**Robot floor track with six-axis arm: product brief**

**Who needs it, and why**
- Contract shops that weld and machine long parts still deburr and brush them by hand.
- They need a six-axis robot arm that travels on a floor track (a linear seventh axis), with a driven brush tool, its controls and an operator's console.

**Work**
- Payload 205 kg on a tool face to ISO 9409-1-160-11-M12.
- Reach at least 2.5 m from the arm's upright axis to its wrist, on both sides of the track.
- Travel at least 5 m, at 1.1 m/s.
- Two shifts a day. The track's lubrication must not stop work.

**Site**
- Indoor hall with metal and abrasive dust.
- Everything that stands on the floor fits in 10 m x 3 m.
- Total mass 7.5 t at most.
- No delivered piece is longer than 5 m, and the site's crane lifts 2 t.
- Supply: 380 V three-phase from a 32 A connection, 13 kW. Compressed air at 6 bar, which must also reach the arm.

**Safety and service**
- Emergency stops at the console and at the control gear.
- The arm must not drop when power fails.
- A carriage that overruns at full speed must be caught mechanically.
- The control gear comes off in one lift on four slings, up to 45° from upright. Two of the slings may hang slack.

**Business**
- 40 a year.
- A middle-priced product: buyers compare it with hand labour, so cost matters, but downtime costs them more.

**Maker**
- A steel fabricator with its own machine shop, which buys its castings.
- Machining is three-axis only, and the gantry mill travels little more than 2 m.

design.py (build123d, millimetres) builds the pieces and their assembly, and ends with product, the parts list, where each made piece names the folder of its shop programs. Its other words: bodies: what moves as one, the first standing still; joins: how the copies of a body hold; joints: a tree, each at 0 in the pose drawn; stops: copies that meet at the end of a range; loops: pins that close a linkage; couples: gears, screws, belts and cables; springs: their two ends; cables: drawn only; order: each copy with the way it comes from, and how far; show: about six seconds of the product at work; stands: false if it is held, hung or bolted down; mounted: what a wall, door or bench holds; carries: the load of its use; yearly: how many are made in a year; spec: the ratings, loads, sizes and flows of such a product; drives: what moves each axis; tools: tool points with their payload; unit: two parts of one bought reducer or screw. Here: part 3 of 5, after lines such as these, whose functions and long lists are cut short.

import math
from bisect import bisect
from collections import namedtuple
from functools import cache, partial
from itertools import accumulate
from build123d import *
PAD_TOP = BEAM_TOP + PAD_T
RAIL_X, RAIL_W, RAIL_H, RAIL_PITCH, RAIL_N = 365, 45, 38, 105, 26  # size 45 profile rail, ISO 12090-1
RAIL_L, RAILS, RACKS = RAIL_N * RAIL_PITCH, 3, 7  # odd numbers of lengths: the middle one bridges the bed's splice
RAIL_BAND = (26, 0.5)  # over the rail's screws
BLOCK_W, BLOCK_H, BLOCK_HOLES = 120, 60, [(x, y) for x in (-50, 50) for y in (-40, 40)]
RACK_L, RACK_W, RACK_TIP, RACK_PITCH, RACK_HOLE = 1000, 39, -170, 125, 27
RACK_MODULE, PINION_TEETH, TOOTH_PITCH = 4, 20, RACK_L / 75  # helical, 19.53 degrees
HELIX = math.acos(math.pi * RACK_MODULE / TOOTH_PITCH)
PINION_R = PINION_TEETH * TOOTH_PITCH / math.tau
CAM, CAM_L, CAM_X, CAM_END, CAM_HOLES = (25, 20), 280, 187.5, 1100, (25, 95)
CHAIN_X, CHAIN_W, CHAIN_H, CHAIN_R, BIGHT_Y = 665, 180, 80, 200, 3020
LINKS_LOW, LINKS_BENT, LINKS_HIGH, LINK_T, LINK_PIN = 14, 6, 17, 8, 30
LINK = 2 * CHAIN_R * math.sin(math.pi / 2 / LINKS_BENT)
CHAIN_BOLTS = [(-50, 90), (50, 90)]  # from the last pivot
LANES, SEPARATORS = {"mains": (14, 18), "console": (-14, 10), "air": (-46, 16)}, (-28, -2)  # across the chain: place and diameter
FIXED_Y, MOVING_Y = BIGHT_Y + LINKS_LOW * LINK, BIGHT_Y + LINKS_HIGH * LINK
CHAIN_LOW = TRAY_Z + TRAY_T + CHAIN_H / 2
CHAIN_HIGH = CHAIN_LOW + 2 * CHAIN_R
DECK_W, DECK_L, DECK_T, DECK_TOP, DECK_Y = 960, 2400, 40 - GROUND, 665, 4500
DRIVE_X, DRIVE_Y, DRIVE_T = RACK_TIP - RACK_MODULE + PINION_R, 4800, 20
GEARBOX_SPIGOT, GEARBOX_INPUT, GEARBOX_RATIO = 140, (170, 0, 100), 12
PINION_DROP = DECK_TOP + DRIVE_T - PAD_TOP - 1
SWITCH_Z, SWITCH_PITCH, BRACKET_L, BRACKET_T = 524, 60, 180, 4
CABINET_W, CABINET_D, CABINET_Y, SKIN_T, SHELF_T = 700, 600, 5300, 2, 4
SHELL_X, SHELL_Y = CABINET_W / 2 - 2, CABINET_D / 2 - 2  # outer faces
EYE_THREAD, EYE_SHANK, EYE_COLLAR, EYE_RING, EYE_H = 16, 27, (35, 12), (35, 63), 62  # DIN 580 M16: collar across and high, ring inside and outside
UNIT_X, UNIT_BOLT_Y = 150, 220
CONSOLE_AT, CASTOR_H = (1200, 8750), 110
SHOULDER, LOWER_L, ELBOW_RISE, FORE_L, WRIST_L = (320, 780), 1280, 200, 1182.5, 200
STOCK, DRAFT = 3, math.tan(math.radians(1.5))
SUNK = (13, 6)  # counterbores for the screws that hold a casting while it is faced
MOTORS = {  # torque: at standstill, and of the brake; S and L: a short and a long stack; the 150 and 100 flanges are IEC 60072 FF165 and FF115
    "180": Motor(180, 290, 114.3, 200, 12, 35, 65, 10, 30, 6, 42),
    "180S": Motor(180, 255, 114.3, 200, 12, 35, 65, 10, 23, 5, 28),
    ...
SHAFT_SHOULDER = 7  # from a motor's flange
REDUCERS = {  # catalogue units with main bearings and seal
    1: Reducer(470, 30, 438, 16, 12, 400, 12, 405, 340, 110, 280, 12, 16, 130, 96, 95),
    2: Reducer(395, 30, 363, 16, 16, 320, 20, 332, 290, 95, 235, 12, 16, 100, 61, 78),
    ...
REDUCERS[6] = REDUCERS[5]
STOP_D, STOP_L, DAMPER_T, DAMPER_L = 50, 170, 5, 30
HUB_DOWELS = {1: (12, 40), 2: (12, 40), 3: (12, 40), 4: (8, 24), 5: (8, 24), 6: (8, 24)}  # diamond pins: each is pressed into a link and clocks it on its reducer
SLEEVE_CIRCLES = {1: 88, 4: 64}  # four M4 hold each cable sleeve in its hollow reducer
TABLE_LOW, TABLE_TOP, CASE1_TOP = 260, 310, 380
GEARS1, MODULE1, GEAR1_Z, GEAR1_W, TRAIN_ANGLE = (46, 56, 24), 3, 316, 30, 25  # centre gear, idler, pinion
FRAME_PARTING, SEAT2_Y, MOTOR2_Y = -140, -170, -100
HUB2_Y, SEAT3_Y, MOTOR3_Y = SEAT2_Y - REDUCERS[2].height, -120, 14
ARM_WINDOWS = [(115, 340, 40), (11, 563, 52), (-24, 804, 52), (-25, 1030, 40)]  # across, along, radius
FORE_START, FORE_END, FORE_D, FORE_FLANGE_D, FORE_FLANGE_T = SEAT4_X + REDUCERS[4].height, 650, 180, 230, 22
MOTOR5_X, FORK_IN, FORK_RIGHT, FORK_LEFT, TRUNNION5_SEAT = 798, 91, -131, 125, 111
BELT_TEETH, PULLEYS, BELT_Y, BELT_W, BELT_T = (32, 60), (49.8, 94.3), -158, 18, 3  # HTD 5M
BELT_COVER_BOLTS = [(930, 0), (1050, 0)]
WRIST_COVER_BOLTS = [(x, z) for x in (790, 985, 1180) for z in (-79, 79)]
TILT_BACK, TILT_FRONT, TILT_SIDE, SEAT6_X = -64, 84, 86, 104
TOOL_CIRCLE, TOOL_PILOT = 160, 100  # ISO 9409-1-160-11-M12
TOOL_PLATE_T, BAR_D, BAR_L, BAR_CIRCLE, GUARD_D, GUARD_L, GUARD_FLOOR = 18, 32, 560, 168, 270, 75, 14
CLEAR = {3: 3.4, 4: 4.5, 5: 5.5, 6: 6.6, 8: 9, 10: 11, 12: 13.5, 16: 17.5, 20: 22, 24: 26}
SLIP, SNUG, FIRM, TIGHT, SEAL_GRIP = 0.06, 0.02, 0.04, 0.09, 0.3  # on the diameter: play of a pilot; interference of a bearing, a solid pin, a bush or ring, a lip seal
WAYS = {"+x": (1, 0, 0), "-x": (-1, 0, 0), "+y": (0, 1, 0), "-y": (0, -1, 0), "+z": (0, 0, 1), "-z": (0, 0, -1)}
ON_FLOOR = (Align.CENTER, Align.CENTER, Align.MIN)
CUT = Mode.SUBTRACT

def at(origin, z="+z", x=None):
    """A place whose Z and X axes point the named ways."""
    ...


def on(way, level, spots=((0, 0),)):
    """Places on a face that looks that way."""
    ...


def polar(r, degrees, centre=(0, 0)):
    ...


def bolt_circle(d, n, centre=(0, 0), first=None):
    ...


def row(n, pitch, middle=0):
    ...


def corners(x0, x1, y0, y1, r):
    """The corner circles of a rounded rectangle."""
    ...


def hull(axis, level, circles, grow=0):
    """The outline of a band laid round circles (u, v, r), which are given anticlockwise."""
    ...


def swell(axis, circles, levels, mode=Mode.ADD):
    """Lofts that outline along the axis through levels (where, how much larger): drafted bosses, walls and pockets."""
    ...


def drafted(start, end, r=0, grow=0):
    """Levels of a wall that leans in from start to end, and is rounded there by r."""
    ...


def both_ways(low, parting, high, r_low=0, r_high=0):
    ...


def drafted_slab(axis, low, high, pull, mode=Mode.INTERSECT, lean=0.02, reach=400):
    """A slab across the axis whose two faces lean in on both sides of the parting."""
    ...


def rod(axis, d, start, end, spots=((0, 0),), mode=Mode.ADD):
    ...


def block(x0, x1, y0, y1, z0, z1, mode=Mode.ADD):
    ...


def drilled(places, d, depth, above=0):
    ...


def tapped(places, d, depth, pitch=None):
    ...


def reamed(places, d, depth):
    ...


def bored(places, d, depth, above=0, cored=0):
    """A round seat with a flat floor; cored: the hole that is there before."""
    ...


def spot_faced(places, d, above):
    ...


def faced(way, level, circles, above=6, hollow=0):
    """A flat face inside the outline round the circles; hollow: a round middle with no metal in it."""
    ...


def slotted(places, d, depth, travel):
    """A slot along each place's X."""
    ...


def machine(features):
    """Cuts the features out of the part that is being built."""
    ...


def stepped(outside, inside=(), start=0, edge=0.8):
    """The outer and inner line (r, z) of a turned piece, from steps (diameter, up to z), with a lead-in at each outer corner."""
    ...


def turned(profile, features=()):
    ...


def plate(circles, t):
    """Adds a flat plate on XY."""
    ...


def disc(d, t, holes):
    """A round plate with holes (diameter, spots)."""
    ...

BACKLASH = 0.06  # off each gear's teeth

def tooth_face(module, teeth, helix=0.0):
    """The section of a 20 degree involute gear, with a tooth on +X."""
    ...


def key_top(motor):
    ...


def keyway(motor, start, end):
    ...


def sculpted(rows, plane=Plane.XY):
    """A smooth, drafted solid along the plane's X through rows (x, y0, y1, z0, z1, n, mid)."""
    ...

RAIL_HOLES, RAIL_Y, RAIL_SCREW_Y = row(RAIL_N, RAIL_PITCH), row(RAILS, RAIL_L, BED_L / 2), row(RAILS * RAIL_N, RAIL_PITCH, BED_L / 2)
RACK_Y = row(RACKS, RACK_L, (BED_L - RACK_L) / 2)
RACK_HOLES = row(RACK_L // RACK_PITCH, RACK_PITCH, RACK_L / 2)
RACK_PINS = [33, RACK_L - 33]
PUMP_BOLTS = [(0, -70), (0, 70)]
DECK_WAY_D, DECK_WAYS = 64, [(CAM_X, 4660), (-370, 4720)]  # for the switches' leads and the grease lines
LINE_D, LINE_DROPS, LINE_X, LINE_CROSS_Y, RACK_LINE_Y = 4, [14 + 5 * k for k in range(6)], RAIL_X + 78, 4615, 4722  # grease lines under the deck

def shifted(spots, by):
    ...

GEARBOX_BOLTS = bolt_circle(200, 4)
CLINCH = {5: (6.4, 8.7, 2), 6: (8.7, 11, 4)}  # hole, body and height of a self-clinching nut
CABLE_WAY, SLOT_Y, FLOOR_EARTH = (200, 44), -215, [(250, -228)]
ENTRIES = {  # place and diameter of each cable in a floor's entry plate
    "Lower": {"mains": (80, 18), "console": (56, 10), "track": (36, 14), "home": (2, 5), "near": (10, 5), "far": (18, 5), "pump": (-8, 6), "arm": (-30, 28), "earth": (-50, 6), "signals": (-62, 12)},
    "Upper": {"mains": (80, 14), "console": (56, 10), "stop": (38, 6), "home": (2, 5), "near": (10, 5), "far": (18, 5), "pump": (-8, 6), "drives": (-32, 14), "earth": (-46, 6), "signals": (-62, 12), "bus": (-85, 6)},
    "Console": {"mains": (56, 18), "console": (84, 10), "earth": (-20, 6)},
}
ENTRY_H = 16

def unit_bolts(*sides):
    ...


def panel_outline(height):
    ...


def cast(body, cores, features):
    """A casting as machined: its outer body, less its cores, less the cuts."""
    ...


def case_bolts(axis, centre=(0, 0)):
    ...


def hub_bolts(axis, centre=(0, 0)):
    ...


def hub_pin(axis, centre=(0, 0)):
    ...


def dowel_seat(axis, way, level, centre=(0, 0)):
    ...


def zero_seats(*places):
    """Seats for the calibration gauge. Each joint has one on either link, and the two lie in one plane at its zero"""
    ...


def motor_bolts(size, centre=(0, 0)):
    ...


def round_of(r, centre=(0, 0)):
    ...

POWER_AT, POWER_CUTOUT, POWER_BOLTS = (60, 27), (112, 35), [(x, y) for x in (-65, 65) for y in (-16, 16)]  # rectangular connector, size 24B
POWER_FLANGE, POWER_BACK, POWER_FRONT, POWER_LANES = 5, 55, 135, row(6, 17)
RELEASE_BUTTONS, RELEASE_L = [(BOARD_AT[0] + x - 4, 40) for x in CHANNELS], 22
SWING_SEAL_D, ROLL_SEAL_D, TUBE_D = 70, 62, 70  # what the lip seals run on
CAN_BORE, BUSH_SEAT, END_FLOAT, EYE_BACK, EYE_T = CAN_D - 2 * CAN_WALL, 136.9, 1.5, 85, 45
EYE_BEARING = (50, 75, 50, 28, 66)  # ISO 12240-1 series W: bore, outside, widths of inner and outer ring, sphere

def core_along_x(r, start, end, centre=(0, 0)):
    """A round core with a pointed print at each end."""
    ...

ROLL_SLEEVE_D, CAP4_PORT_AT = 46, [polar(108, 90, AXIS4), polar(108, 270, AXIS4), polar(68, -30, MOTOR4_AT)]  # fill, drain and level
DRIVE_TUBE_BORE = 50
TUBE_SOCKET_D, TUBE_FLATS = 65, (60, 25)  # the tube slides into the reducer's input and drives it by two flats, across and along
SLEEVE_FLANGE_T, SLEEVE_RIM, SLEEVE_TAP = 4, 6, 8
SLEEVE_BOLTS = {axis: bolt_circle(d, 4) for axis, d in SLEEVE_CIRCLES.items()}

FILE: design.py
SLEEVE_CUTS = {axis: [drilled(on("-z", -SLEEVE_FLANGE_T, spots), CLEAR[4], SLEEVE_FLANGE_T)] for axis, spots in SLEEVE_BOLTS.items()}
SWING_SLEEVE = stepped([(SLEEVE_CIRCLES[1] + 2 * SLEEVE_RIM, 0), (75 - SLIP, 30), (SWING_SEAL_D, 240)], [(62, 240)], start=-SLEEVE_FLANGE_T, edge=1.2)
ROLL_SLEEVE_WALL, ROLL_SLEEVE_L = 3, 510
SLEEVE_COLLAR = stepped([(SLEEVE_CIRCLES[4] + 2 * SLEEVE_RIM, 0), (DRIVE_TUBE_BORE - SLIP, 30)], [(ROLL_SLEEVE_D + 0.2, 30)], start=-SLEEVE_FLANGE_T, edge=0.5)


def make_swing_sleeve():
    return turned(SWING_SLEEVE, SLEEVE_CUTS[1])


def make_roll_sleeve():
    return disc(ROLL_SLEEVE_D, ROLL_SLEEVE_L, [(ROLL_SLEEVE_D - 2 * ROLL_SLEEVE_WALL, [(0, 0)])])


def make_sleeve_collar():
    return turned(SLEEVE_COLLAR, SLEEVE_CUTS[4])


FORE_NECK_R, FORE_PILOT_L, FORE_WINDOW = FORE_D / 2 + 3, 8, [(355, 0, 32), (460, 0, 32)]


def spool(half):
    """Levels of a round piece whose two ends are alike, from (distance from the end, radius)."""
    return [(FORE_START + x, r) for x, r in half] + [(FORE_END - x, r) for x, r in half[::-1]]


@cache
def forearm_body():
    flanges = []
    for start in (FORE_START - 5, FORE_END - FORE_FLANGE_T - 5):
        with BuildPart() as flange:
            rod("x", FORE_FLANGE_D + 2 * STOCK, start - 1, start + FORE_FLANGE_T + 11)
            drafted_slab("x", start, start + FORE_FLANGE_T + 10, "y")
        flanges.append(flange.part)
    with BuildPart() as piece:
        swell("x", round_of(0), spool([(0, FORE_NECK_R), (FORE_FLANGE_T + 7, FORE_NECK_R), (FORE_FLANGE_T + 18, FORE_D / 2)]))
        add(flanges)
    return piece.part


@cache
def forearm_core():
    with BuildPart() as piece:
        core_along_x(FORE_D / 2 - 14, FORE_START - 60, FORE_END + 60)
        swell("y", FORE_WINDOW, drafted(40, 125))
    return piece.part


FOREARM_CUTS = [drilled(on("-x", FORE_START, hub_bolts(4)) + on("+x", FORE_END, hub_bolts(4)), CLEAR[10], FORE_FLANGE_T), dowel_seat(4, "-x", FORE_START), dowel_seat(4, "+x", FORE_END),
                zero_seats(at((FORE_START + FORE_FLANGE_T / 2, 0, FORE_FLANGE_D / 2)))]


def make_forearm():
    rim = FORE_FLANGE_D / 2
    with BuildPart() as piece:
        add(forearm_body())
        swell("x", round_of(0), spool([(0, rim), (FORE_FLANGE_T, rim), (FORE_FLANGE_T + 1e-3, FORE_NECK_R + 0.5)]), Mode.INTERSECT)
        add(forearm_core(), mode=CUT)
        machine([bored(on("-x", FORE_START) + on("+x", FORE_END), REDUCERS[4].pilot, FORE_PILOT_L), *FOREARM_CUTS])
    return piece.part


CENTRING_RING = stepped([(REDUCERS[4].pilot - SLIP, 15.8)], [(148, 15.8)])


def make_centring_ring():
    return turned(CENTRING_RING)


# ================================================================== arm: wrist and tool
AXIS5, MOTOR5_AT = (FORE_L, 0), (MOTOR5_X, 0)
RIGHT_CHEEK, LEFT_CHEEK = [(*MOTOR5_AT, 101), (*AXIS5, 101)], [(MOTOR5_X - 20, 0, 89), (*AXIS5, 90)]
NECK_ROWS = [(FORE_END - 10, -116, 116, -116, 116, 2.05, 0), (685, -116, 115, -115, 115, 2.15, 0), (760, -118, 112, -108, 108, 3, 0), (860, -118, 112, -104, 104, 3.5, 0), (975, -116, 110, -86, 86, 3.5, 0)]
MOTOR_PLATE_BOLTS, TRUNNION5_BOLTS = bolt_circle(160, 6), bolt_circle(120, 6)


@cache
def wrist_housing_body():
    with BuildPart() as piece:
        add(sculpted(NECK_ROWS))
        swell("y", RIGHT_CHEEK, [(FORK_RIGHT - 8, 0), (-80, 0), (-50, -14)])
        swell("y", LEFT_CHEEK, [(FORK_LEFT + 8, 0), (80, 0), (50, -14)])
        swell("z", corners(935, 1400, -FORK_IN, FORK_IN, 45), [(-120, 120 * DRAFT), (0, 0), (120, 120 * DRAFT)], CUT)
        drafted_slab("y", FORK_RIGHT - 4.5, FORK_LEFT + 4.5, "z")
        drafted_slab("x", FORE_END - 4.5, 1500, "z")
    return piece.part


@cache
def wrist_housing_core():
    with BuildPart() as piece:
        core_along_x(76, FORE_END - 60, 885)
        swell("x", corners(-96, 92, -78, 78, 45), [(835, 0), (905, 0), (915, -10)])
        swell("y", round_of(69, MOTOR5_AT), [(-200, -67), (-180, 0), (175, 0), (195, -67)])
    return piece.part


WRIST_CLAMPS = [(x, z) for x in (960, 1070) for z in (-45, 45)]  # fixture holes under the covers
WRIST_CUTS = [drilled(on("+y", FORK_LEFT + 5, WRIST_CLAMPS) + on("-y", FORK_RIGHT - 5, WRIST_CLAMPS), d, depth) for d, depth in ((9, 56), (14, 11))] + [
              faced("-y", FORK_RIGHT, [(x, z, r + 3) for x, z, r in RIGHT_CHEEK]), bored(on("-y", FORK_RIGHT, [AXIS5]), REDUCERS[5].barrel, 41),
              faced("+y", FORK_LEFT, [(x, z, r + 3) for x, z, r in LEFT_CHEEK]), bored(on("+y", FORK_LEFT, [AXIS5]), 142, FORK_LEFT - TRUNNION5_SEAT), bored(on("+y", TRUNNION5_SEAT, [AXIS5]), 98, 21),
              faced("-x", FORE_END, round_of(122), hollow=140), bored(on("-x", FORE_END), REDUCERS[4].pilot, FORE_PILOT_L, cored=150),
              tapped(on("-x", FORE_END, hub_bolts(4)), 10, 28), tapped(on("-y", FORK_RIGHT, case_bolts(5, AXIS5)), 8, 24),
              tapped(on("-y", FORK_RIGHT, shifted(MOTOR_PLATE_BOLTS, MOTOR5_AT) + BELT_COVER_BOLTS), 6, 20),
              tapped(on("+y", TRUNNION5_SEAT, shifted(TRUNNION5_BOLTS, AXIS5)), 8, 20), tapped(on("+y", FORK_LEFT, WRIST_COVER_BOLTS), 6, 17),
              dowel_seat(4, "-x", FORE_END), zero_seats(at((FORE_L, -110, RIGHT_CHEEK[1][2])))]


def make_wrist_housing():
    return cast(wrist_housing_body(), [wrist_housing_core()], WRIST_CUTS)


BELT_COVER_IN, BELT_COVER_OUT, WRIST_COVER_IN, WRIST_COVER_OUT = -180, -189, 139, 147
WRIST_CLIPS, CLIP_REACH, SPINDLE_CABLE = [(850, -77), (1130, -77)], 18, 12  # they carry the spindle's cable along the cover


@cache
def belt_cover_body():
    with BuildPart() as piece:
        swell("y", RIGHT_CHEEK, both_ways(BELT_COVER_OUT, BELT_COVER_IN - 1, FORK_RIGHT + STOCK, 7))
        swell("y", RIGHT_CHEEK, drafted(FORK_RIGHT + STOCK + 1, BELT_COVER_IN, 4, grow=-7), CUT)
        for spot in BELT_COVER_BOLTS:
            swell("y", round_of(11, spot), drafted(BELT_COVER_IN - 1, FORK_RIGHT + STOCK))
    return piece.part


BELT_COVER_CUTS = [faced("+y", FORK_RIGHT, [(x, z, r + 3) for x, z, r in RIGHT_CHEEK]), spot_faced(on("-y", BELT_COVER_OUT + 3, BELT_COVER_BOLTS), 13, 4),
                   drilled(on("+y", FORK_RIGHT, BELT_COVER_BOLTS), CLEAR[6], 56), drilled(on("+y", FORK_RIGHT, BELT_COVER_BOLTS), *SUNK)]


def make_belt_cover():
    return cast(belt_cover_body(), [], BELT_COVER_CUTS)


@cache
def wrist_cover_body():
    with BuildPart() as piece:
        swell("y", LEFT_CHEEK, both_ways(FORK_LEFT - STOCK, WRIST_COVER_IN + 1, WRIST_COVER_OUT, 0, 6))
        swell("y", LEFT_CHEEK, drafted(FORK_LEFT - STOCK - 1, WRIST_COVER_IN, 4, grow=-20), CUT)
    return piece.part


WRIST_COVER_CUTS = [faced("-y", FORK_LEFT, [(x, z, r + 3) for x, z, r in LEFT_CHEEK]), spot_faced(on("+y", WRIST_COVER_OUT - 4, WRIST_COVER_BOLTS), 13, 5),
                    drilled(on("-y", FORK_LEFT, WRIST_COVER_BOLTS), CLEAR[6], 19), drilled(on("-y", FORK_LEFT, WRIST_COVER_BOLTS), *SUNK), tapped(on("+y", WRIST_COVER_OUT, WRIST_CLIPS), 6, 15)]


def make_wrist_cover():
    return cast(wrist_cover_body(), [], WRIST_COVER_CUTS)

@cache
def tilt_housing_body():
    with BuildPart() as piece:
        swell("x", round_of(86), [(TILT_FRONT + STOCK, 0), (50, -1), (TILT_BACK + 5, -12), (TILT_BACK, -14)])
        swell("x", corners(-TILT_SIDE - 5.5, TILT_SIDE + 5.5, -69, 69, 10), drafted(TILT_FRONT + STOCK, TILT_BACK))
    return piece.part


@cache
def tilt_housing_core():
    with BuildPart() as piece:
        swell("x", round_of(68.5), both_ways(TILT_BACK - 35, TILT_FRONT + STOCK, TILT_FRONT + 45))
    return piece.part


TILT_SIDES = corners(TILT_BACK - 6, TILT_FRONT + 9, -75, 75, 12)
TILT_CUTS = [faced("+x", TILT_FRONT, corners(-96, 96, -90, 90, 12)), faced("-y", -TILT_SIDE, TILT_SIDES), faced("+y", TILT_SIDE, TILT_SIDES),
             bored(on("-y", -TILT_SIDE), REDUCERS[5].pilot, 8), bored(on("+y", TILT_SIDE), 115 - SNUG, 13), bored(on("+y", TILT_SIDE - 13), 108, 38),
             spot_faced(on("+y", -70, hub_bolts(5)), 18, 32), drilled(on("-y", -TILT_SIDE, hub_bolts(5)), CLEAR[10], 17), tapped(on("+x", TILT_FRONT, case_bolts(6)), 8, 20),
             dowel_seat(5, "-y", -TILT_SIDE), zero_seats(at((0, 0, 80.5)))]


def make_tilt_housing():
    return cast(tilt_housing_body(), [tilt_housing_core()], TILT_CUTS)


# Reducer 5 locates the tilt housing; the support bearing floats on its trunnion, which centres in it before its screws are tightened
WRIST_TRUNNION = stepped([(90 - SNUG, TILT_SIDE + END_FLOAT - TRUNNION5_SEAT), (97.5, 0), (140, 10)], [(64, 10)], start=TILT_SIDE - 13 - TRUNNION5_SEAT)
WRIST_TRUNNION_CUTS = [drilled(on("+z", 10, TRUNNION5_BOLTS), CLEAR[8], 10)]
MOTOR_PLATE = stepped([(178, 10)], [(MOTORS["100"].pilot, 10)])
MOTOR_PLATE_CUTS = [slotted(on("+z", 10, MOTOR_PLATE_BOLTS), CLEAR[6], 10, 5), tapped(on("+z", 10, motor_bolts("100")), 8, 10)]  # the plate slides on its slots to tighten the belt
ADAPTER6_T = SEAT6_X - TILT_FRONT
MOTOR_ADAPTER = stepped([(REDUCERS[6].d, ADAPTER6_T)], [(MOTORS["100"].pilot, ADAPTER6_T - REDUCERS[6].sink - 1), (REDUCERS[6].spigot, ADAPTER6_T)])
MOTOR_ADAPTER_CUTS = [drilled(on("+z", ADAPTER6_T, case_bolts(6)), CLEAR[8], ADAPTER6_T), tapped(on("+z", ADAPTER6_T, motor_bolts("100")), 8, ADAPTER6_T),
                      zero_seats(at((-REDUCERS[6].d / 2, 0, ADAPTER6_T / 2), "-x"))]
FLANGE_L = WRIST_L - SEAT6_X - REDUCERS[6].height
TOOL_PIN, *TOOL_HOLES = bolt_circle(TOOL_CIRCLE, 12, first=30)
TOOL_BOLTS = [spot for k, spot in enumerate(TOOL_HOLES) if k % 3 != 1]  # those that the bars leave free
BARS, SPINDLE_BOLTS = bolt_circle(BAR_CIRCLE, 4, first=0), bolt_circle(100, 4)
SLIP_RING_X, SLIP_RING_D, SLIP_RING_L, SLIP_COLLAR, SLIP_GLAND = SEAT6_X + REDUCERS[6].flange, 178, 56, 34, (112, 22)
LEAD_HOLE, DRIVE_PEG = [polar(80, -45)], [polar(80, 135)]  # of the slip ring's rotor
TOOL_FLANGE = stepped([(130, 12), (200, FLANGE_L)], [(REDUCERS[6].pilot, FLANGE_L - 20), (TOOL_PILOT, FLANGE_L)])
TOOL_FLANGE_CUTS = [drilled(on("-z", 0, hub_bolts(6)), CLEAR[10], FLANGE_L - 20), tapped(on("+z", FLANGE_L, TOOL_HOLES), 12, FLANGE_L - 12), reamed(on("+z", FLANGE_L, [TOOL_PIN]), 12, FLANGE_L - 12),
                    reamed(on("-z", 0, hub_pin(6)), HUB_DOWELS[6][0], FLANGE_L - 20), zero_seats(at((0, 100, 23), "+y")),
                    drilled(on("+z", FLANGE_L, LEAD_HOLE), SPINDLE_CABLE + 2, FLANGE_L - 12), drilled(on("-z", 12, DRIVE_PEG), 8.1, 12)]
TOOL_PLATE = stepped([(TOOL_PILOT - SLIP, 0), (206, TOOL_PLATE_T)], [(60, TOOL_PLATE_T)], start=-6)
TOOL_PLATE_CUTS = [drilled(on("+z", TOOL_PLATE_T, TOOL_BOLTS), CLEAR[12], TOOL_PLATE_T), tapped(on("+z", TOOL_PLATE_T, BARS), 12, TOOL_PLATE_T), reamed(on("+z", TOOL_PLATE_T, [TOOL_PIN]), 12.05, TOOL_PLATE_T),
                   drilled(on("+z", TOOL_PLATE_T, LEAD_HOLE), SPINDLE_CABLE + 2, TOOL_PLATE_T)]
BAR_CUTS = [tapped(on("-z", 0) + on("+z", BAR_L), 12, 30)]
GUARD = stepped([(GUARD_D, GUARD_L)], [(70, GUARD_FLOOR), (GUARD_D - 16, GUARD_L)], edge=2)
GUARD_CUTS = [drilled(on("-z", 0, BARS), CLEAR[12], GUARD_FLOOR), drilled(on("-z", 0, SPINDLE_BOLTS), CLEAR[8], GUARD_FLOOR)]


def make_wrist_trunnion():
    return turned(WRIST_TRUNNION, WRIST_TRUNNION_CUTS)


def make_motor_plate():
    return turned(MOTOR_PLATE, MOTOR_PLATE_CUTS)


def make_motor_adapter():
    return turned(MOTOR_ADAPTER, MOTOR_ADAPTER_CUTS)


def make_tool_flange():
    return turned(TOOL_FLANGE, TOOL_FLANGE_CUTS)


def make_tool_plate():
    return turned(TOOL_PLATE, TOOL_PLATE_CUTS)


def make_tool_bar():
    return turned(stepped([(BAR_D, BAR_L)], edge=0), BAR_CUTS)


def make_brush_guard():
    return turned(GUARD, GUARD_CUTS)


# ================================================================== bought parts
PITCH = {3: 0.5, 4: 0.7, 5: 0.8, 6: 1, 8: 1.25, 10: 1.5, 12: 1.75, 16: 2, 20: 2.5, 24: 3}
CAP_HEAD = {3: (5.5, 2.5), 4: (7, 3), 5: (8.5, 4), 6: (10, 5), 8: (13, 6), 10: (16, 8), 12: (18, 10), 16: (24, 14), 20: (30, 17)}  # head, key
BUTTON_HEAD = {5: (9.5, 2.75, 3), 6: (10.5, 3.3, 4), 8: (14, 4.4, 5)}  # head, height, key
HEXAGON = {6: (10, 4, 5.2), 8: (13, 5.3, 6.8), 10: (16, 6.4, 8.4), 16: (24, 10, 14.8), 20: (30, 12.5, 18), 24: (36, 15, 21.5)}  # across flats, head, nut
WASHER = {16: (17, 30, 3), 20: (21, 37, 3), 24: (25, 44, 4)}


def hexagon(flats, start, end, mode=Mode.ADD):
    with BuildSketch(Plane.XY.offset(start)) as outline:
        RegularPolygon(flats / 2, 6, major_radius=False)
    extrude(outline.sketch, end - start, mode=mode)


def make_screw(standard, d, length):
    with BuildPart() as piece:
        rod("z", d, -length, 0)
        if standard == "ISO4762":
            rod("z", CAP_HEAD[d][0], 0, d)
            hexagon(CAP_HEAD[d][1], 0.45 * d, d, CUT)
        elif standard == "ISO7380":
            head, height, key = BUTTON_HEAD[d]
            Cone(head / 2, 0.65 * key, height, align=ON_FLOOR)
            hexagon(key, 0.4 * height, height, CUT)
        elif standard == "ISO4017":
            hexagon(HEXAGON[d][0], 0, HEXAGON[d][1])
    return piece.part


def make_nut(d):
    with BuildPart() as piece:
        hexagon(HEXAGON[d][0], 0, HEXAGON[d][2])
        rod("z", d, 0, HEXAGON[d][2], mode=CUT)
    return piece.part


def make_ring(bore, outside, start, end):
    return turned(stepped([(outside, end)], [(bore, end)] if bore else (), start, edge=0))


def make_clinch_nut(d):
    hole, body, height = CLINCH[d]
    return turned(stepped([(hole, 0), (body, height)], [(d, height)], start=-0.9, edge=0))


LUG_T, LUG_END = 1, (22, 0, 3.5)


def make_earth_lug():
    with BuildPart() as piece:
        plate([(0, 0, 6), (11, 0, 3)], LUG_T)
        rod("x", 6.8, 9, LUG_END[0], [LUG_END[1:]])
        rod("z", CLEAR[6], 0, LUG_T, mode=CUT)
    return piece.part


def make_grease_nipple():
    with BuildPart() as piece:
        rod("z", 8, -8, 1)
        hexagon(9, 1, 4)
    return piece.part


def make_oil_plug():
    with BuildPart() as piece:
        rod("z", 10, -8, 0)
        hexagon(5, -4, 0, CUT)
    return piece.part


def make_eye_bolt():
    inside, outside = EYE_RING
    with BuildPart() as piece:
        with Locations(at((0, 0, EYE_H - outside / 2), "+y")):
            Torus((outside + inside) / 4, (outside - inside) / 4)
        split(bisect_by=Plane.XY)
        rod("z", EYE_COLLAR[0], 0, EYE_COLLAR[1])
        rod("z", EYE_THREAD, -EYE_SHANK, 0)
    return piece.part


def make_deck_grommet():
    return turned(stepped([(DECK_WAY_D + 2 * SEAL_GRIP, 0), (DECK_WAY_D + 8, 2)], [(DECK_WAY_D - 4, 2)], start=-DECK_T, edge=0))


def make_entry_plate(floor):
    ends = [(x, 0, CABLE_WAY[1] / 2) for x in row(2, CABLE_WAY[0] - CABLE_WAY[1])]
    with BuildPart() as piece:
        swell("z", ends, [(-SHELF_T, SEAL_GRIP), (0, SEAL_GRIP)])
        swell("z", ends, [(0, 4), (ENTRY_H, 3)])
        for x, d in ENTRIES[floor].values():
            rod("z", d, -SHELF_T, ENTRY_H, [(x, 0)], CUT)
    return piece.part


HARNESS_D = 48


def make_harness_grommet():
    with BuildPart() as piece:
        swell("z", round_of(ARM_WINDOWS[0][2] + 1.8), drafted(0, 44))
        swell("z", round_of(HARNESS_D / 2), [(0, 10), (30, 0), (44, 0)], CUT)
    return piece.part


def make_window_grommet():
    """Its lips lie round both edges of the lower arm's upper window"""
    return turned((stepped([(86, -9.5), (81, 9), (86, 12)], start=-12, edge=0)[0], stepped([], [(74, 12)], -12, edge=3)[1]))


def make_post_clamp(d, reach, stud):
    """A lined clamp round a cable, on a post with a stud."""
    with BuildPart() as piece:
        rod("z", stud, -1.6 * stud, 1)
        hexagon(stud + 4, 0, reach - d / 2 - 1)
        rod("y", d + stud + 2, -stud - 2, stud + 2, [(0, reach)])
        rod("y", d, -stud - 2, stud + 2, [(0, reach)], CUT)
    return piece.part


def make_line_clip():
    with BuildPart() as piece:
        rod("z", 6, -10, 1)
        block(-6, 6, -6, 6, 0, LINE_DROPS[-1] + 5)
        rod("y", LINE_D, -6, 6, [(0, z) for z in LINE_DROPS], CUT)
    return piece.part


def make_dowel(d, length):
    return turned(stepped([(d, length)], edge=d / 10))


SHANK_GRIP = {6: FIRM, 8: FIRM, 12: 0.05}  # interference of a diamond pin in its reamed seat


def make_diamond_pin(d, length):
    """The shank below Z = 0 is pressed in. The head bears on two narrow lands: it locates along Y, and leaves room along X."""
    land, waist = d / 6, 0.7 * d
    with BuildPart() as piece:
        add(turned(stepped([(d + SHANK_GRIP[d], 0), (d - SLIP, length / 2)], start=-length / 2, edge=d / 10)))
        with BuildSketch():
            Circle(d)
            Polygon(*[(s * x, s * y) for s in (1, -1) for x, y in ((land / 2, -d / 2), (waist / 2, 0), (land / 2, d / 2))], align=None, mode=CUT)
        extrude(amount=length / 2, mode=CUT)
    return piece.part


def rail_section(play=0.0):
    half = [(RAIL_W / 2, 0), (RAIL_W / 2, 12), (16, 18), (16, 24), (RAIL_W / 2, 30), (RAIL_W / 2, 34), (18, RAIL_H)]
    with BuildSketch(Plane.XZ) as outline:
        Polygon(*half, *[(-x, z) for x, z in half[::-1]], align=None)
        if play:
            offset(amount=play, kind=Kind.INTERSECTION)
    return outline.sketch


def make_rail():
    with BuildPart() as piece:
        extrude(rail_section(), RAIL_L / 2, both=True)
        block(-RAIL_BAND[0] / 2 - 0.1, RAIL_BAND[0] / 2 + 0.1, -RAIL_L, RAIL_L, RAIL_H - RAIL_BAND[1], RAIL_H, CUT)
        rod("z", 14, 0, RAIL_H, [(0, y) for y in RAIL_HOLES], CUT)
        rod("z", 20, RAIL_H - 17, RAIL_H, [(0, y) for y in RAIL_HOLES], CUT)
    return piece.part


def make_rail_band():
    with BuildPart() as piece:
        Box(RAIL_BAND[0], RAILS * RAIL_L, RAIL_BAND[1], align=ON_FLOOR)
    return piece.part


def make_runner_block():
    with BuildPart() as piece:
        block(-BLOCK_W / 2, BLOCK_W / 2, -64, 64, 38, BLOCK_H)
        block(-43, 43, -64, 64, 9.5, 38)
        block(-42, 42, -86, 86, 10, BLOCK_H - 3)  # end caps with wipers
        extrude(rail_section(0.04), 90, both=True, mode=CUT)
        rod("z", 12, 30, BLOCK_H, BLOCK_HOLES, CUT)
    return piece.part


def make_rack():
    """Its tooth tips lie on X = 0; at Z = 0 a gap lies on Y = 0."""
    slope, quarter = math.tan(math.radians(20)) / math.cos(HELIX), TOOTH_PITCH / 4 + BACKLASH / 2
    gap = [(0, -quarter - RACK_MODULE * slope), (-2.25 * RACK_MODULE, 1.25 * RACK_MODULE * slope - quarter)]
    gap += [(x, -y) for x, y in gap[::-1]]
    line = [(x, y + k * TOOTH_PITCH, 0) for k in range(-2, round(RACK_L / TOOTH_PITCH) + 2) for x, y in gap]
    with BuildPart() as piece:
        add(Solid.extrude(Face(Wire.make_polygon(line + [(-RACK_W, line[-1][1], 0), (-RACK_W, line[0][1], 0)])), (0, RACK_W * math.tan(HELIX), RACK_W)))
        block(-RACK_W - 1, 1, 0, RACK_L, -1, RACK_W + 1, Mode.INTERSECT)
        rod("z", 10, 0, RACK_W, [(-RACK_HOLE, y) for y in RACK_HOLES], CUT)
        rod("z", 8.05, 0, RACK_W, [(-RACK_HOLE, y) for y in RACK_PINS], CUT)
        rod("z", 15, RACK_W - 9, RACK_W, [(-RACK_HOLE, y) for y in RACK_HOLES], CUT)
    return piece.part


PINION_W, SPLINE_D, SPLINE_MODULE, SPLINE_TEETH = 40, 40, 2, 18  # DIN 5480 W40 x 2 x 18
PINION_TURN = math.degrees((DRIVE_Y - RACK_Y[0] - math.tan(HELIX)) % TOOTH_PITCH / PINION_R)


def spline(start, end, play=0.0, mode=Mode.ADD):
    """Its flanks are drawn straight"""
    tip, pitch = SPLINE_D / 2 - 0.1 * SPLINE_MODULE + play, 360 / SPLINE_TEETH
    tooth = ((tip - SPLINE_MODULE, -0.42), (tip, -0.12), (tip, 0.12), (tip - SPLINE_MODULE, 0.42))
    with BuildSketch(Plane.XY.offset(start)) as outline:
        Polygon(*[polar(r, (k + share) * pitch) for k in range(SPLINE_TEETH) for r, share in tooth], align=None)
    extrude(outline.sketch, end - start, mode=mode)


def make_track_pinion():
    with BuildPart() as piece:
        add(Solid.extrude_linear_with_rotation(tooth_face(RACK_MODULE, PINION_TEETH, HELIX), (0, 0, 0), (0, 0, PINION_W), -math.degrees(PINION_W * math.tan(HELIX) / PINION_R)))
        spline(0, PINION_W, SNUG / 2, CUT)
    return piece.part


INPUT_FACE = at(GEARBOX_INPUT, "+x")


def make_gearbox_case():
    m, reach = MOTORS["180"], GEARBOX_INPUT[0]
    with BuildPart() as piece:
        plate(corners(-90, 90, -90, 90, 14), 16)
        rod("z", GEARBOX_SPIGOT - SLIP, PINION_W + 12 - PINION_DROP, 0)
        swell("z", round_of(76), [(16, 0), (168, 0), (176, -8)])
        rod("x", 108, 0, reach - 22, [GEARBOX_INPUT[1:]])
        block(reach - 22, reach, -90, 90, GEARBOX_INPUT[2] - 90, GEARBOX_INPUT[2] + 90)
        rod("z", CLEAR[12], 0, 16, GEARBOX_BOLTS, CUT)
        rod("z", 55 + SLIP, -PINION_DROP, 70, mode=CUT)
        rod("z", 110 + SLIP, -120.05, -19.95, mode=CUT)
        rod("x", 50 + SLIP, 10, reach, [GEARBOX_INPUT[1:]], CUT)
        rod("z", 130, 48, 152, mode=CUT)
        rod("x", 80 + SLIP, 79.95, 120.05, [GEARBOX_INPUT[1:]], CUT)
        machine([bored([INPUT_FACE], m.pilot, 6), tapped([INPUT_FACE * p for p in on("+z", 0, motor_bolts("180"))], m.screw, 22)])
    return piece.part


def bevel_wheel(apex):
    swell("z", round_of(0), [(apex - 48, 41.9), (apex - 42, 41.9), (apex - 18, 17.9)])


def make_gearbox_output():
    with BuildPart() as piece:
        add(turned(stepped([(55, -120), (110, -20), (55, 55)], start=PINION_W - PINION_DROP, edge=0)))
        bevel_wheel(GEARBOX_INPUT[2])
        spline(1 - PINION_DROP, PINION_W - PINION_DROP)
        rod("z", 16, -PINION_DROP, 34 - PINION_DROP, mode=CUT)
    return piece.part


def socket(motor, start, end):
    rod("z", motor.shaft + SNUG, start, end, mode=CUT)
    keyway(motor, start, end)


def make_gearbox_input():
    """Z runs from the motor's flange into the gearbox."""
    with BuildPart() as piece:
        add(turned(stepped([(50, GEARBOX_INPUT[0] - 120), (80, GEARBOX_INPUT[0] - 80), (50, GEARBOX_INPUT[0] - 45)], start=10, edge=0)))
        bevel_wheel(GEARBOX_INPUT[0])
        socket(MOTORS["180"], 0, MOTORS["180"].reach + 2)
    return piece.part


def motor_inside(m):
    """Bore, outside, start and end of what lies in a servo motor"""
    z = lambda share: -round(share * m.length)
    room, seat = round(0.78 * m.side), 2 * m.shaft
    return {"front bearing": (m.shaft + SLIP, seat, z(0.09), z(0.03)), "stator": (round(0.46 * m.side) + 2, room, z(0.58), z(0.14)), "brake": (m.shaft + 1, room, z(0.74), z(0.62)),
            "rear bearing": (m.shaft + SLIP, seat, z(0.83), z(0.77)), "encoder": (m.shaft / 2 + 1, seat, z(0.95), z(0.86)), "shaft seal": (m.shaft + SLIP, m.shaft + 12, -3, 4)}


def motor_plug(m):
    """Size, outer face and height of a motor's keyed plug, which looks to -X."""
    return 0.22 * m.side, 6 - 0.68 * m.side, -0.92 * m.length


def make_motor_housing(size):
    """The flange face lies on Z = 0 and the shaft points to +Z."""
    m, inside = MOTORS[size], motor_inside(MOTORS[size])
    flange, notch = m.side / 10, m.circle / 2 / math.sqrt(2) - CAP_HEAD[m.screw][0] / 2 - 2
    with BuildPart() as piece:
        with BuildSketch():
            Rectangle(m.side, m.side)
            Circle(m.circle / 2 + 1.1 * m.screw, mode=Mode.INTERSECT)
        extrude(amount=-flange)
        for start, end, less in ((flange, 0.6 * m.length, 4), (0.6 * m.length, 0.61 * m.length, 10), (0.61 * m.length, 0.84 * m.length, 2), (0.84 * m.length, m.length, 12)):
            with BuildSketch(Plane.XY.offset(-start)) as outline:
                Rectangle(m.side - less, 2 * notch)
                Rectangle(2 * notch, m.side - less)
                fillet(outline.vertices(), m.side / 45)
            extrude(amount=start - end)
        plug, face, z = motor_plug(m)
        rod("x", 0.9 * plug, face, -m.side / 4, [(0, z)])
        rod("z", m.pilot - SLIP, 0, 4)
        rod("z", CLEAR[m.screw], -flange, 0, motor_bolts(size), CUT)
        rod("z", m.shaft + 1, inside["encoder"][3], 4, mode=CUT)
        rod("z", inside["stator"][1], inside["brake"][2], inside["front bearing"][2], mode=CUT)
        for name in ("front bearing", "rear bearing", "encoder", "shaft seal"):
            rod("z", *inside[name][1:], mode=CUT)
    return piece.part


CENTRE_THREAD = {19: 6, 28: 10, 35: 12}  # DIN 332


def make_motor_rotor(size):
    m, inside = MOTORS[size], motor_inside(MOTORS[size])
    with BuildPart() as piece:
        add(turned(stepped([(m.shaft / 2, inside["rear bearing"][2]), (m.shaft, inside["brake"][3] + 0.1), (m.shaft + 8, inside["stator"][2]), (inside["stator"][0] - 2, inside["stator"][3]),
                            (m.shaft + 8, inside["front bearing"][2] - 0.05), (m.shaft, m.reach)], start=inside["encoder"][2] + 2, edge=0)))
        block(0, key_top(m), -m.key / 2, m.key / 2, 0.3 * m.reach, m.reach - 2)
        rod("z", m.shaft + 6, 4.5, SHAFT_SHOULDER)
        rod("z", CENTRE_THREAD[m.shaft], m.reach - 22, m.reach, mode=CUT)
    return piece.part


def main_bearing(r):
    return r.hub - 24, r.hub + 10, 4, r.height - 24


def hub_seal(r):
    return r.hub + SLIP, r.hub + 12, r.height - 17, r.height - 9


def make_reducer_case(axis):
    """The flange seats on Z = 0, and the output looks to +Z."""
    r = REDUCERS[axis]
    with BuildPart() as piece:
        add(turned(stepped([(r.spigot - SLIP, 0), (r.d, r.flange), (r.barrel - SLIP, r.height - 8)], [(r.bore - 1 + SLIP, 1), (r.hub + 1, r.height - 8)], start=-r.sink)))
        rod("z", *main_bearing(r)[1:], mode=CUT)
        rod("z", *hub_seal(r)[1:], mode=CUT)
        rod("z", CLEAR[r.screw], 0, r.flange, case_bolts(axis), CUT)
    return piece.part


HOLLOW = {1: 75, 4: 50}


def make_reducer_output(axis):
    r = REDUCERS[axis]
    bore, _, start, end = main_bearing(r)
    with BuildPart() as piece:
        add(turned(stepped([(r.hub, start - 0.05), (bore - SLIP, end + 0.05), (r.hub, r.height), (r.pilot - SLIP, r.height + 6)], start=1.5, edge=0)))
        rod("z", r.bore, 0, 45, mode=CUT)
        rod("z", r.bore + 14, 30.95, 40.05, mode=CUT)
        if axis in HOLLOW:
            rod("z", HOLLOW[axis], 0, r.height + 6, mode=CUT)
            machine([tapped(on("+z", r.height + 6, SLEEVE_BOLTS[axis]), 4, SLEEVE_TAP + 1)])
        rod("z", r.hub_screw, r.height - hub_depth(r) - 1, r.height, hub_bolts(axis), CUT)
        rod("z", HUB_DOWELS[axis][0], r.height - HUB_DOWELS[axis][1] / 2 - 1, r.height, hub_pin(axis), CUT)
    return piece.part


def hub_depth(r):
    return min(2 * r.hub_screw, 30)


def make_reducer_input(axis):
    r = REDUCERS[axis]
    start = {1: TABLE_LOW - GEAR1_Z - GEAR1_W - 2, 2: SEAT2_Y - MOTOR2_Y + 12, 3: SEAT3_Y - MOTOR3_Y + 12, 4: -20, 5: -r.sink - 5, 6: -12}[axis]
    with BuildPart() as piece:
        if axis == 1:  # the centre gear's seat and its shoulder
            add(turned(stepped([(r.bore - 1, TABLE_LOW - GEAR1_Z), (102, -r.sink - 2), (r.bore - 1, 44)], start=start)))
        else:
            rod("z", r.bore - 1, start, 44)
        rod("z", r.bore + 13, 31, 40)
        if axis in HOLLOW:
            rod("z", HOLLOW[axis], start, 44, mode=CUT)
        if axis == 4:
            rod("z", TUBE_SOCKET_D, start, 1, mode=CUT)
            with BuildSketch(Plane.XY.offset(1)):
                Circle(TUBE_SOCKET_D / 2)
                Rectangle(TUBE_D, TUBE_FLATS[0], mode=Mode.INTERSECT)
            extrude(amount=TUBE_FLATS[1], mode=CUT)
        elif axis == 5:
            m = MOTORS["100"]
            rod("z", m.shaft, start - BELT_W, start)
            block(0, key_top(m), -m.key / 2, m.key / 2, start - BELT_W + 1, start - 1)
        elif axis != 1:
            m = MOTORS[{2: "180", 3: "150L", 6: "100"}[axis]]
            socket(m, start, start + m.reach - 6)
    return piece.part


def make_eye_ball():
    bore, _, width, _, sphere = EYE_BEARING
    with BuildPart() as piece:
        Sphere(sphere / 2)
        rod("z", bore + 6, -width / 2, width / 2)
        rod("z", bore, -sphere, sphere, mode=CUT)
    return piece.part


def make_eye_race():
    _, outside, _, width, sphere = EYE_BEARING
    with BuildPart() as piece:
        Cylinder(outside / 2, width)
        Sphere(sphere / 2 + SLIP, mode=CUT)
    return piece.part


SLIP_TRACK_D, SLIP_SCREWS = 156, on("+y", SLIP_RING_D / 2, [(0, 20)]) + on("-y", -SLIP_RING_D / 2, [(0, 20)])


def make_slip_ring_stator():
    """Its collar sits on the reducer's barrel, over the screw heads; the gland looks along axis 5."""
    with BuildPart() as piece:
        add(turned(stepped([(SLIP_RING_D, SLIP_COLLAR), (SLIP_TRACK_D, SLIP_RING_L)], [(REDUCERS[6].barrel + 0.1, SLIP_RING_L)])))
        add(make_ring(SLIP_TRACK_D - 2, SLIP_TRACK_D + 6, SLIP_COLLAR + 6, SLIP_RING_L - 6))
        rod("x", 20, SLIP_RING_D / 2 - 4, SLIP_GLAND[0], [(0, SLIP_GLAND[1])])
        rod("z", 14, 0, 9, case_bolts(6), CUT)
        machine([drilled(SLIP_SCREWS, 6, 22)])
    return piece.part


def make_slip_ring_rotor():
    with BuildPart() as piece:
        add(make_ring(SLIP_TRACK_D + SLIP, SLIP_RING_D, SLIP_COLLAR + 0.5, SLIP_RING_L + 1))
        rod("z", SLIP_TRACK_D + 6 + SLIP, SLIP_COLLAR + 5.95, SLIP_RING_L - 5.95, mode=CUT)
        rod("z", 8, SLIP_RING_L + 0.5, SLIP_RING_L + 10, DRIVE_PEG)
    return piece.part


def make_pulley(d, flanged):
    with BuildPart() as piece:
        add(turned(stepped([(d + 8, 1), (d, BELT_W - 1), (d + 8, BELT_W)] if flanged else [(d, BELT_W)], edge=0)))
        socket(MOTORS["100"], 0, BELT_W)
        rod("x", 6, -d / 2, 0, [(0, BELT_W / 2)], CUT)
    return piece.part


def make_belt():
    wheels = [(MOTOR5_X, 0, PULLEYS[0] / 2), (FORE_L, 0, PULLEYS[1] / 2)]
    with BuildPart() as piece:
        add(Solid.extrude(Face(hull("y", BELT_Y - 1.5, wheels, BELT_T), [hull("y", BELT_Y - 1.5, wheels)]), (0, 3 - BELT_W, 0)))
    return piece.part


LINK_R, LINK_ENDS = CHAIN_H / 2 - 2, [(-LINK / 2, 0), (LINK / 2, 0)]
PIVOTS = ([(FIXED_Y - k * LINK, CHAIN_LOW) for k in range(LINKS_LOW)] + [polar(CHAIN_R, 270 - 180 * k / LINKS_BENT, (BIGHT_Y, CHAIN_LOW + CHAIN_R)) for k in range(LINKS_BENT)]
          + [(BIGHT_Y + k * LINK, CHAIN_HIGH) for k in range(LINKS_HIGH + 1)])


def make_chain_link(inner):
    """Two cheeks and two bars; the inner link has the separators, and its pins snap into the outer link."""
    half = CHAIN_W / 2 - inner * (LINK_T + 0.2)
    with BuildPart() as piece:
        with BuildSketch(Plane.YZ.offset(half - LINK_T), Plane.YZ.offset(-half)):
            SlotCenterToCenter(LINK, 2 * LINK_R)
        extrude(amount=LINK_T)
        for s in (-1, 1):
            block(4 - half, half - 4, -11, 11, s * (LINK_R - LINK_T), s * LINK_R)
            if inner:
                rod("x", LINK_PIN, s * half, s * CHAIN_W / 2, LINK_ENDS)
        if inner:
            for x in SEPARATORS:
                block(x - 1.5, x + 1.5, -11, 11, -LINK_R, LINK_R)
        else:
            rod("x", LINK_PIN + 0.3, -half, half, LINK_ENDS, CUT)
    return piece.part


def make_chain_end(hand):
    """With a strain relief that clamps each line; its two jaws are drawn as one"""
    half = CHAIN_W / 2
    with BuildPart() as piece:
        block(-half, half, 100, 115, -CHAIN_H / 2, 20)
        for x, d in LANES.values():
            rod("y", d, 100, 115, [(hand * x, 0)], CUT)
        block(-half, half, 45, 115, -CHAIN_H / 2, 10 - CHAIN_H / 2)
        for x in (-half, half - LINK_T):
            extrude(Face(hull("x", x, [(0, 0, LINK_R), (109, 6 - LINK_R, 6), (109, LINK_R - 6, 6)])), LINK_T, dir=(1, 0, 0))
        rod("x", LINK_PIN + 0.3, -half, half, mode=CUT)
        rod("z", CLEAR[6], -CHAIN_H / 2, 0, CHAIN_BOLTS, CUT)
    return piece.part


def make_buffer(d, length, stud, stud_l):
    with BuildPart() as piece:
        add(turned(([(d / 2, 0), (d / 2, 0.85 * length), (0.4 * d, length)], [])))
        rod("z", stud, -stud_l, 0)
    return piece.part


def make_sensor():
    with BuildPart() as piece:
        rod("z", 18, PAD_TOP + CAM[1] + 3 - SWITCH_Z, 22)
        hexagon(24, 0, 4)
    return piece.part


def make_grease_pump():
    with BuildPart() as piece:
        plate(corners(-50, 50, -85, 85, 8), 8)
        block(-50, 50, -52, 52, 8, 70)
        swell("z", round_of(48), [(70, 0), (165, 0), (172, -7)])
        rod("z", CLEAR[8], 0, 8, PUMP_BOLTS, CUT)
    return piece.part


def make_unit(height, shelves=0):
    """A boxed unit on two feet; the front one is slotted, and slides under its screw."""
    with BuildPart() as piece:
        block(-135, 135, -185, 195, 0, height)
        block(-30, 30, -UNIT_BOLT_Y - 15, UNIT_BOLT_Y + 15, 0, 8)
        for z in row(shelves, height / max(shelves, 1), height / 2):
            block(-120, 120, -185, -173, z - 0.4 * height / shelves, z + 0.4 * height / shelves, CUT)
        rod("z", CLEAR[6], 0, 8, unit_bolts(0), CUT)
        block(-CLEAR[6] / 2, CLEAR[6] / 2, -UNIT_BOLT_Y - 15, -UNIT_BOLT_Y, 0, 8, CUT)
    return piece.part


def make_panel_unit(bolts, size, depth, fans=(), fields=()):
    """A unit with a flange that is screwed to a skin. fields: sunken screens or filter mats."""
    x, y = (abs(v) + 12 for v in bolts[0])
    with BuildPart() as piece:
        plate(corners(-x, x, -y, y, 6), 4)
        swell("z", corners(-size[0] / 2, size[0] / 2, -size[1] / 2, size[1] / 2, 8), [(4, 0), (depth - 3, 0), (depth, -3)])
        rod("z", CLEAR[5], 0, 4, bolts, CUT)
        if fans:
            rod("z", 120, depth, depth + 16, fans)
        for field in fields:
            block(*field, depth - 3, depth, CUT)
    return piece.part


def make_edge_seal(height):
    with BuildPart() as piece:
        plate(corners(3 - SHELL_X, SHELL_X - 3, -SEAL_GRIP, height + SEAL_GRIP, 0.5), SKIN_T)
        swell("z", panel_outline(height), [(0, 0), (SKIN_T, 0)], CUT)
    return piece.part


def make_button(head):
    return turned(stepped([(22, 0), (30, 6), (head, 22)], start=-45, edge=1))


def make_isolator_block():
    with BuildPart() as piece:
        plate(corners(-24, 24, -27, 27, 4), 56)
        rod("z", 22, 0, 44, mode=CUT)
    return piece.part


def make_castor():
    """Wheel, swivel and brake are drawn as one"""
    with BuildPart() as piece:
        rod("z", 56, -22, 0)
        rod("x", 80, -15, 15, [(0, 40 - CASTOR_H)])
        rod("x", 12, -22, 22, [(0, 40 - CASTOR_H)])
        for x in (-21, 17):
            add(Solid.extrude(Face(hull("x", x, [(0, 40 - CASTOR_H, 12), (0, -19, 17)])), (4, 0, 0)))
        rod("z", 10, -20, 0, mode=CUT)
    return piece.part


def make_plug():
    return turned(stepped([(32, 0), (42, 8), (36, 22), (44, 50), (34, 70)], start=-18))


def make_power_connector():
    """Bulkhead housing, hood and gland; behind it the shell in which the hybrid cables part with their brake and encoder pairs."""
    w, h = POWER_CUTOUT[0] / 2, POWER_CUTOUT[1] / 2
    with BuildPart() as piece:
        swell("z", corners(-w, w, -h, h, 4), [(-POWER_BACK, -0.5), (0, -0.5)])
        plate(corners(-70, 70, -21.5, 21.5, 4), POWER_FLANGE)
        swell("z", corners(-60, 60, -21.5, 21.5, 6), [(POWER_FLANGE, -0.5), (28, -0.5), (29, 0), (100, 0), (104, -2)])
        rod("z", 38, 100, POWER_FRONT)
        rod("z", CLEAR[4], 0, POWER_FLANGE, POWER_BOLTS, CUT)
    return piece.part


def make_release_button():
    """The button lies sunk in its collar, so that nothing presses it by chance."""
    with BuildPart() as piece:
        add(turned(stepped([(12, 0), (15, 6)], start=-RELEASE_L, edge=0.5)))
        rod("z", 12, 3, 6, mode=CUT)
    return piece.part


def make_air_union():
    return turned(stepped([(20, 0), (28, 8), (22, 70)], [(12, 70)], start=-18))


def make_gland():
    with BuildPart() as piece:
        add(turned(stepped([(20, 0), (22, 8), (26, 24)], start=-9)))
        hexagon(24, 0, 4)
        rod("z", 12, -9, 24, mode=CUT)
    return piece.part


def make_air_coupling():
    with BuildPart() as piece:
        rod("z", 8, -13, 0)
        block(-17, 17, -17, 17, 0, 34)
        rod("y", 30, -50, 35, [(0, 17)])
    return piece.part


SPINDLE_L, BRUSH_Z, BRUSH_HUB = 500, GUARD_FLOOR + 22, 16


def make_spindle_housing():
    with BuildPart() as piece:
        add(turned(stepped([(96, 90 - SPINDLE_L), (62, -270), (128, 0), (70 - SLIP, 8)], start=-SPINDLE_L, edge=2)))
        rod("z", 25 + SLIP, -240, 8, mode=CUT)
        rod("z", 71, -200.05, -39.95, mode=CUT)
        rod("z", 8, -20, 0, SPINDLE_BOLTS, CUT)
    return piece.part


def make_spindle_rotor():
    return turned(stepped([(25, -200), (70, -40), (25, BRUSH_Z), (20, BRUSH_Z + 36)], start=-238, edge=0))


def make_brush():
    with BuildPart() as piece:
        rod("z", GUARD_D - 24, 0, 55)
        rod("z", 150, 34, 55, mode=CUT)
        rod("z", 20, 0, 34, mode=CUT)
        rod("z", 52, BRUSH_HUB, 34, mode=CUT)
        rod("z", 30, 0, 34, bolt_circle(100, 6), CUT)
    return piece.part


# ================================================================== where the copies stand, in the order of assembly
# Gears and bearing rings listed as pressed are warmed and shrunk on, and clinch nuts are swaged into their sheet
PIECES, MAKERS, PLACES, BODIES, JOINS, ORDER = {}, {}, {}, {"bed": []}, [], []
OPEN = [ORDER]
GREEN, WHITE, GREY, BLACK, RED = "#b9d4bd paint", "#eceef0 paint", "#d6dadd paint", "#1c1d1f paint", "#d2493c paint"
S235, S355, SHEET, C45, CRMO = "mild steel S235", "structural steel S355", "steel DC01", "steel C45", "alloy steel 42CrMo4"
IRON, A356, AL, BRONZE = "ductile iron", "aluminium A356", "aluminium 6061-T6", "phosphor bronze"

def made(material, finish, *names, **words):
    for name in names:
        folder = name.lower().replace(" ", "_")
        PIECES[name], MAKERS[name] = {"folder": folder, "material": material, "finish": finish, **words}, globals()["make_" + folder]


def bought(name, what, maker, finish=None, kg=None, **words):
    PIECES[name], MAKERS[name] = {"bought": what, **({"finish": finish} if finish else {}), **({"grams": round(kg * 1000)} if kg else {}), **words}, maker
    return name


def threads(places, d, depth, male=False, pitch=None):
    return [{"male": male, "d": d, "pitch": pitch or PITCH[d], "from": tuple(p.position), "to": tuple((p * Pos(0, 0, -depth)).position)} for p in places]


def way_of(frame, way):
    return [round(v, 6) for v in (frame * Pos(*WAYS.get(way, way))).position - frame.position]


def stand(name, body, places):
    """Gives the piece copies at these places, on that body."""
    places = places if isinstance(places, list) else [places]
    first = len(PLACES.setdefault(name, []))
    PLACES[name] += places
    names = [f"{name}-{first + k + 1}" for k in range(len(places))]
    BODIES.setdefault(body, []).extend(names)
    return names


def step(names, frame, way, travel):
    OPEN[-1].append({"put": names, "from": way_of(frame, way), "travel": travel})
    return names


def put(name, body, places, way="+z", travel=300, then=None, **joins):
    """Copies that come in from that way of their own frame; each is joined to the copies named. then: gives a place's further moves to the outside."""
    names = stand(name, body, places)
    if then:
        OPEN[-1].extend({"put": [copy], "path": [[travel * v for v in way_of(place, way)], *then(place)]} for copy, place in zip(names, places))
    else:
        step(names, places[0] if isinstance(places, list) else places, way, travel)
    JOINS.extend([copy, other, kind] for kind, others in joins.items() for other in others for copy in names)
    return names


def off_axis(frame):
    """The way out from the frame's Z axis."""
    return lambda place: [way_of(frame, tuple(3 * v for v in (frame.inverse() * place).position)[:2] + (0,))]


def by_the_back(frame):
    """The way out of a cabinet."""
    return lambda place: [[0.3 * (frame.position.X - place.position.X) + 1, 0, 0], [0, 700, 0]]


def begin(group):
    OPEN[-1].append({"group": group, "steps": []})
    OPEN.append(OPEN[-1][-1]["steps"])


def finish(frame, way, travel):
    OPEN.pop()
    step(["@" + OPEN[-1][-1]["group"]], frame, way, travel)


def over(frame, way, level, spots=((0, 0),)):
    return [frame * p for p in on(way, level, spots)]


def screws(d, length, body, places, standard="ISO4762", travel=None, then=None):
    """Class 10.9; on the carriage and the arm they are set with thread locker"""
    kind = {"ISO4762": "Cap screw", "ISO7380": "Button screw", "ISO4017": "Bolt", "ISO4026": "Set screw", "ROD": "Stud"}[standard]
    name = bought(f"{kind} M{d}x{length}", f"{standard} M{d}x{length}", partial(make_screw, standard, d, length), "zinc steel" if standard == "ISO7380" else "blackened steel")
    return put(name, body, places, travel=travel or length + 30, then=then)


def nuts(d, body, places, then=None):
    return put(bought(f"Nut M{d}", f"ISO4032 M{d}", partial(make_nut, d), "blackened steel"), body, places, travel=4 * d, then=then)


def washers(d, body, places, then=None):
    """Lays washers, and gives the places on top of them."""
    bore, outside, t = WASHER[d]
    put(bought(f"Washer M{d}", f"ISO7089 M{d}", partial(make_ring, bore, outside, 0, t), "blackened steel"), body, places, travel=60, then=then)
    return [p * Pos(0, 0, t) for p in places]


def dowels(d, length, body, places, tight_in):
    put(bought(f"Dowel {d}x{length}", f"ISO2338 {d}x{length}", partial(make_dowel, d, length)), body, [p * Pos(0, 0, -length / 2) for p in places], travel=60, press=tight_in)


def diamond_pin(d, length, body, place, tight_in):
    """Its relief lies along the place's X, toward the pilot or dowel that it works with"""
    put(bought(f"Diamond pin {d}x{length}", f"diamond locating pin {d} x {length}, hardened, oversize shank", partial(make_diamond_pin, d, length), "steel"), body, place, travel=60, press=tight_in)


def dowel_pair(d, length, body, places, tight_in):
    """A round dowel, and a diamond pin that takes up the scatter of their distance."""
    first, second = places
    toward = (second.inverse() * first).position
    dowels(d, length, body, [first], tight_in)
    diamond_pin(d, length, body, second * Rot(0, 0, math.degrees(math.atan2(toward.Y, toward.X))), tight_in)


def clinch_nuts(d, body, places, sheet, out=None):
    put(bought(f"Clinch nut M{d}", f"CLINCH M{d}", partial(make_clinch_nut, d), "zinc steel"), body, places, travel=12, then=out and (lambda _: [out]), press=sheet)


def earth(body, place, length=12):
    """A lug on a bare spot, under a screw that holds nothing else"""
    put(bought("Earth lug", "ring terminal M6 for 10 mm2", make_earth_lug, "copper", 0.005), body, place, travel=20)
    put(bought("Toothed washer", "toothed lock washer DIN 6798 A6.4", partial(make_ring, 6.4, 11, 0, 0.7), "zinc steel"), body, place * Pos(0, 0, LUG_T), travel=20)
    screws(6, length, body, [place * Pos(0, 0, LUG_T + 0.7)])
    return body, place


def nipple(body, places):
    put(bought("Grease nipple", "flush grease nipple DIN 3405 M8", make_grease_nipple, "zinc steel", 0.003, threads=threads(on("+z", 0), 8, 8, True)), body, places, travel=20)


def oil_plugs(body, places):
    for place in places:
        put(bought("Oil plug", "taper screw plug DIN 906 M10 x 1", make_oil_plug, "zinc steel", 0.004, threads=threads(on("+z", 0), 10, 8, True, 1)), body, place * Pos(0, 0, -0.5), travel=30)


def damper(d, body, tip, pin):
    """A sleeve stretched by 3% over a stop pin's tip."""
    name = bought(f"Stop damper {d}", f"polyurethane sleeve {d} x {d + 2 * DAMPER_T} x {DAMPER_L}, 90 Shore A", partial(make_ring, 0.97 * d, d + 2 * DAMPER_T, -DAMPER_L, 0), "black rubber", 0.03, material="TPU")
    put(name, body, tip, travel=60, press=pin)


def air_coupling(body, place, wall):
    put(bought("Air coupling", "self-closing air coupling DN12 with stud M8", make_air_coupling, "black plastic", 0.15, threads=threads(on("+z", 0), 8, 13, True)), body, place)
    nuts(8, body, over(place, "-z", -wall))


def lying(x, y, z):
    """A place whose Z runs back along the track, with Y up."""
    return at((x, y, z), "-y")


SERVO_COPIES, REDUCER_COPIES = {}, {}


def servo(size, body, rotor_body, place, turn=0, label=None, colour=WHITE):
    """Where the flange of a motor or reducer closes an oil chamber, it is set with liquid sealant"""
    m, label = MOTORS[size], label or f"Motor {size}"
    what = f"AC servo motor 380 V {m.kw} kW, {m.torque} Nm at standstill, to 4000 rpm, with oil-tight shaft seal, 24 V brake, absolute encoder and thermal protector, {m.side} frame"
    names = stand(bought(f"{label} housing", what, partial(make_motor_housing, size), colour, 0.25 * m.kg), body, place)
    names += stand(bought(f"{label} rotor", what, partial(make_motor_rotor, size), "steel", 0.23 * m.kg, threads=threads(on("+z", m.reach), CENTRE_THREAD[m.shaft], 20)), rotor_body, place * Rot(0, 0, turn))
    for (name, sizes), share, look in zip(motor_inside(m).items(), (0.01, 0.39, 0.1, 0.01, 0.01, 0.0005), ("steel", "copper", "blackened steel", "steel", "black plastic", "black plastic")):
        names += stand(bought(f"{label} {name}", what, partial(make_ring, *sizes), look, share * m.kg), body, place)
    SERVO_COPIES[rotor_body] = m, step(names, place, "-z", 120)


def motor_screws(size, body, place):
    m = MOTORS[size]
    screws(m.screw, {12: 35, 10: 30, 8: 20}[m.screw], body, over(place, "-z", -m.side / 10, motor_bolts(size)))


def fit_servo(size, body, rotor_body, place, **words):
    servo(size, body, rotor_body, place, **words)
    motor_screws(size, body, place)
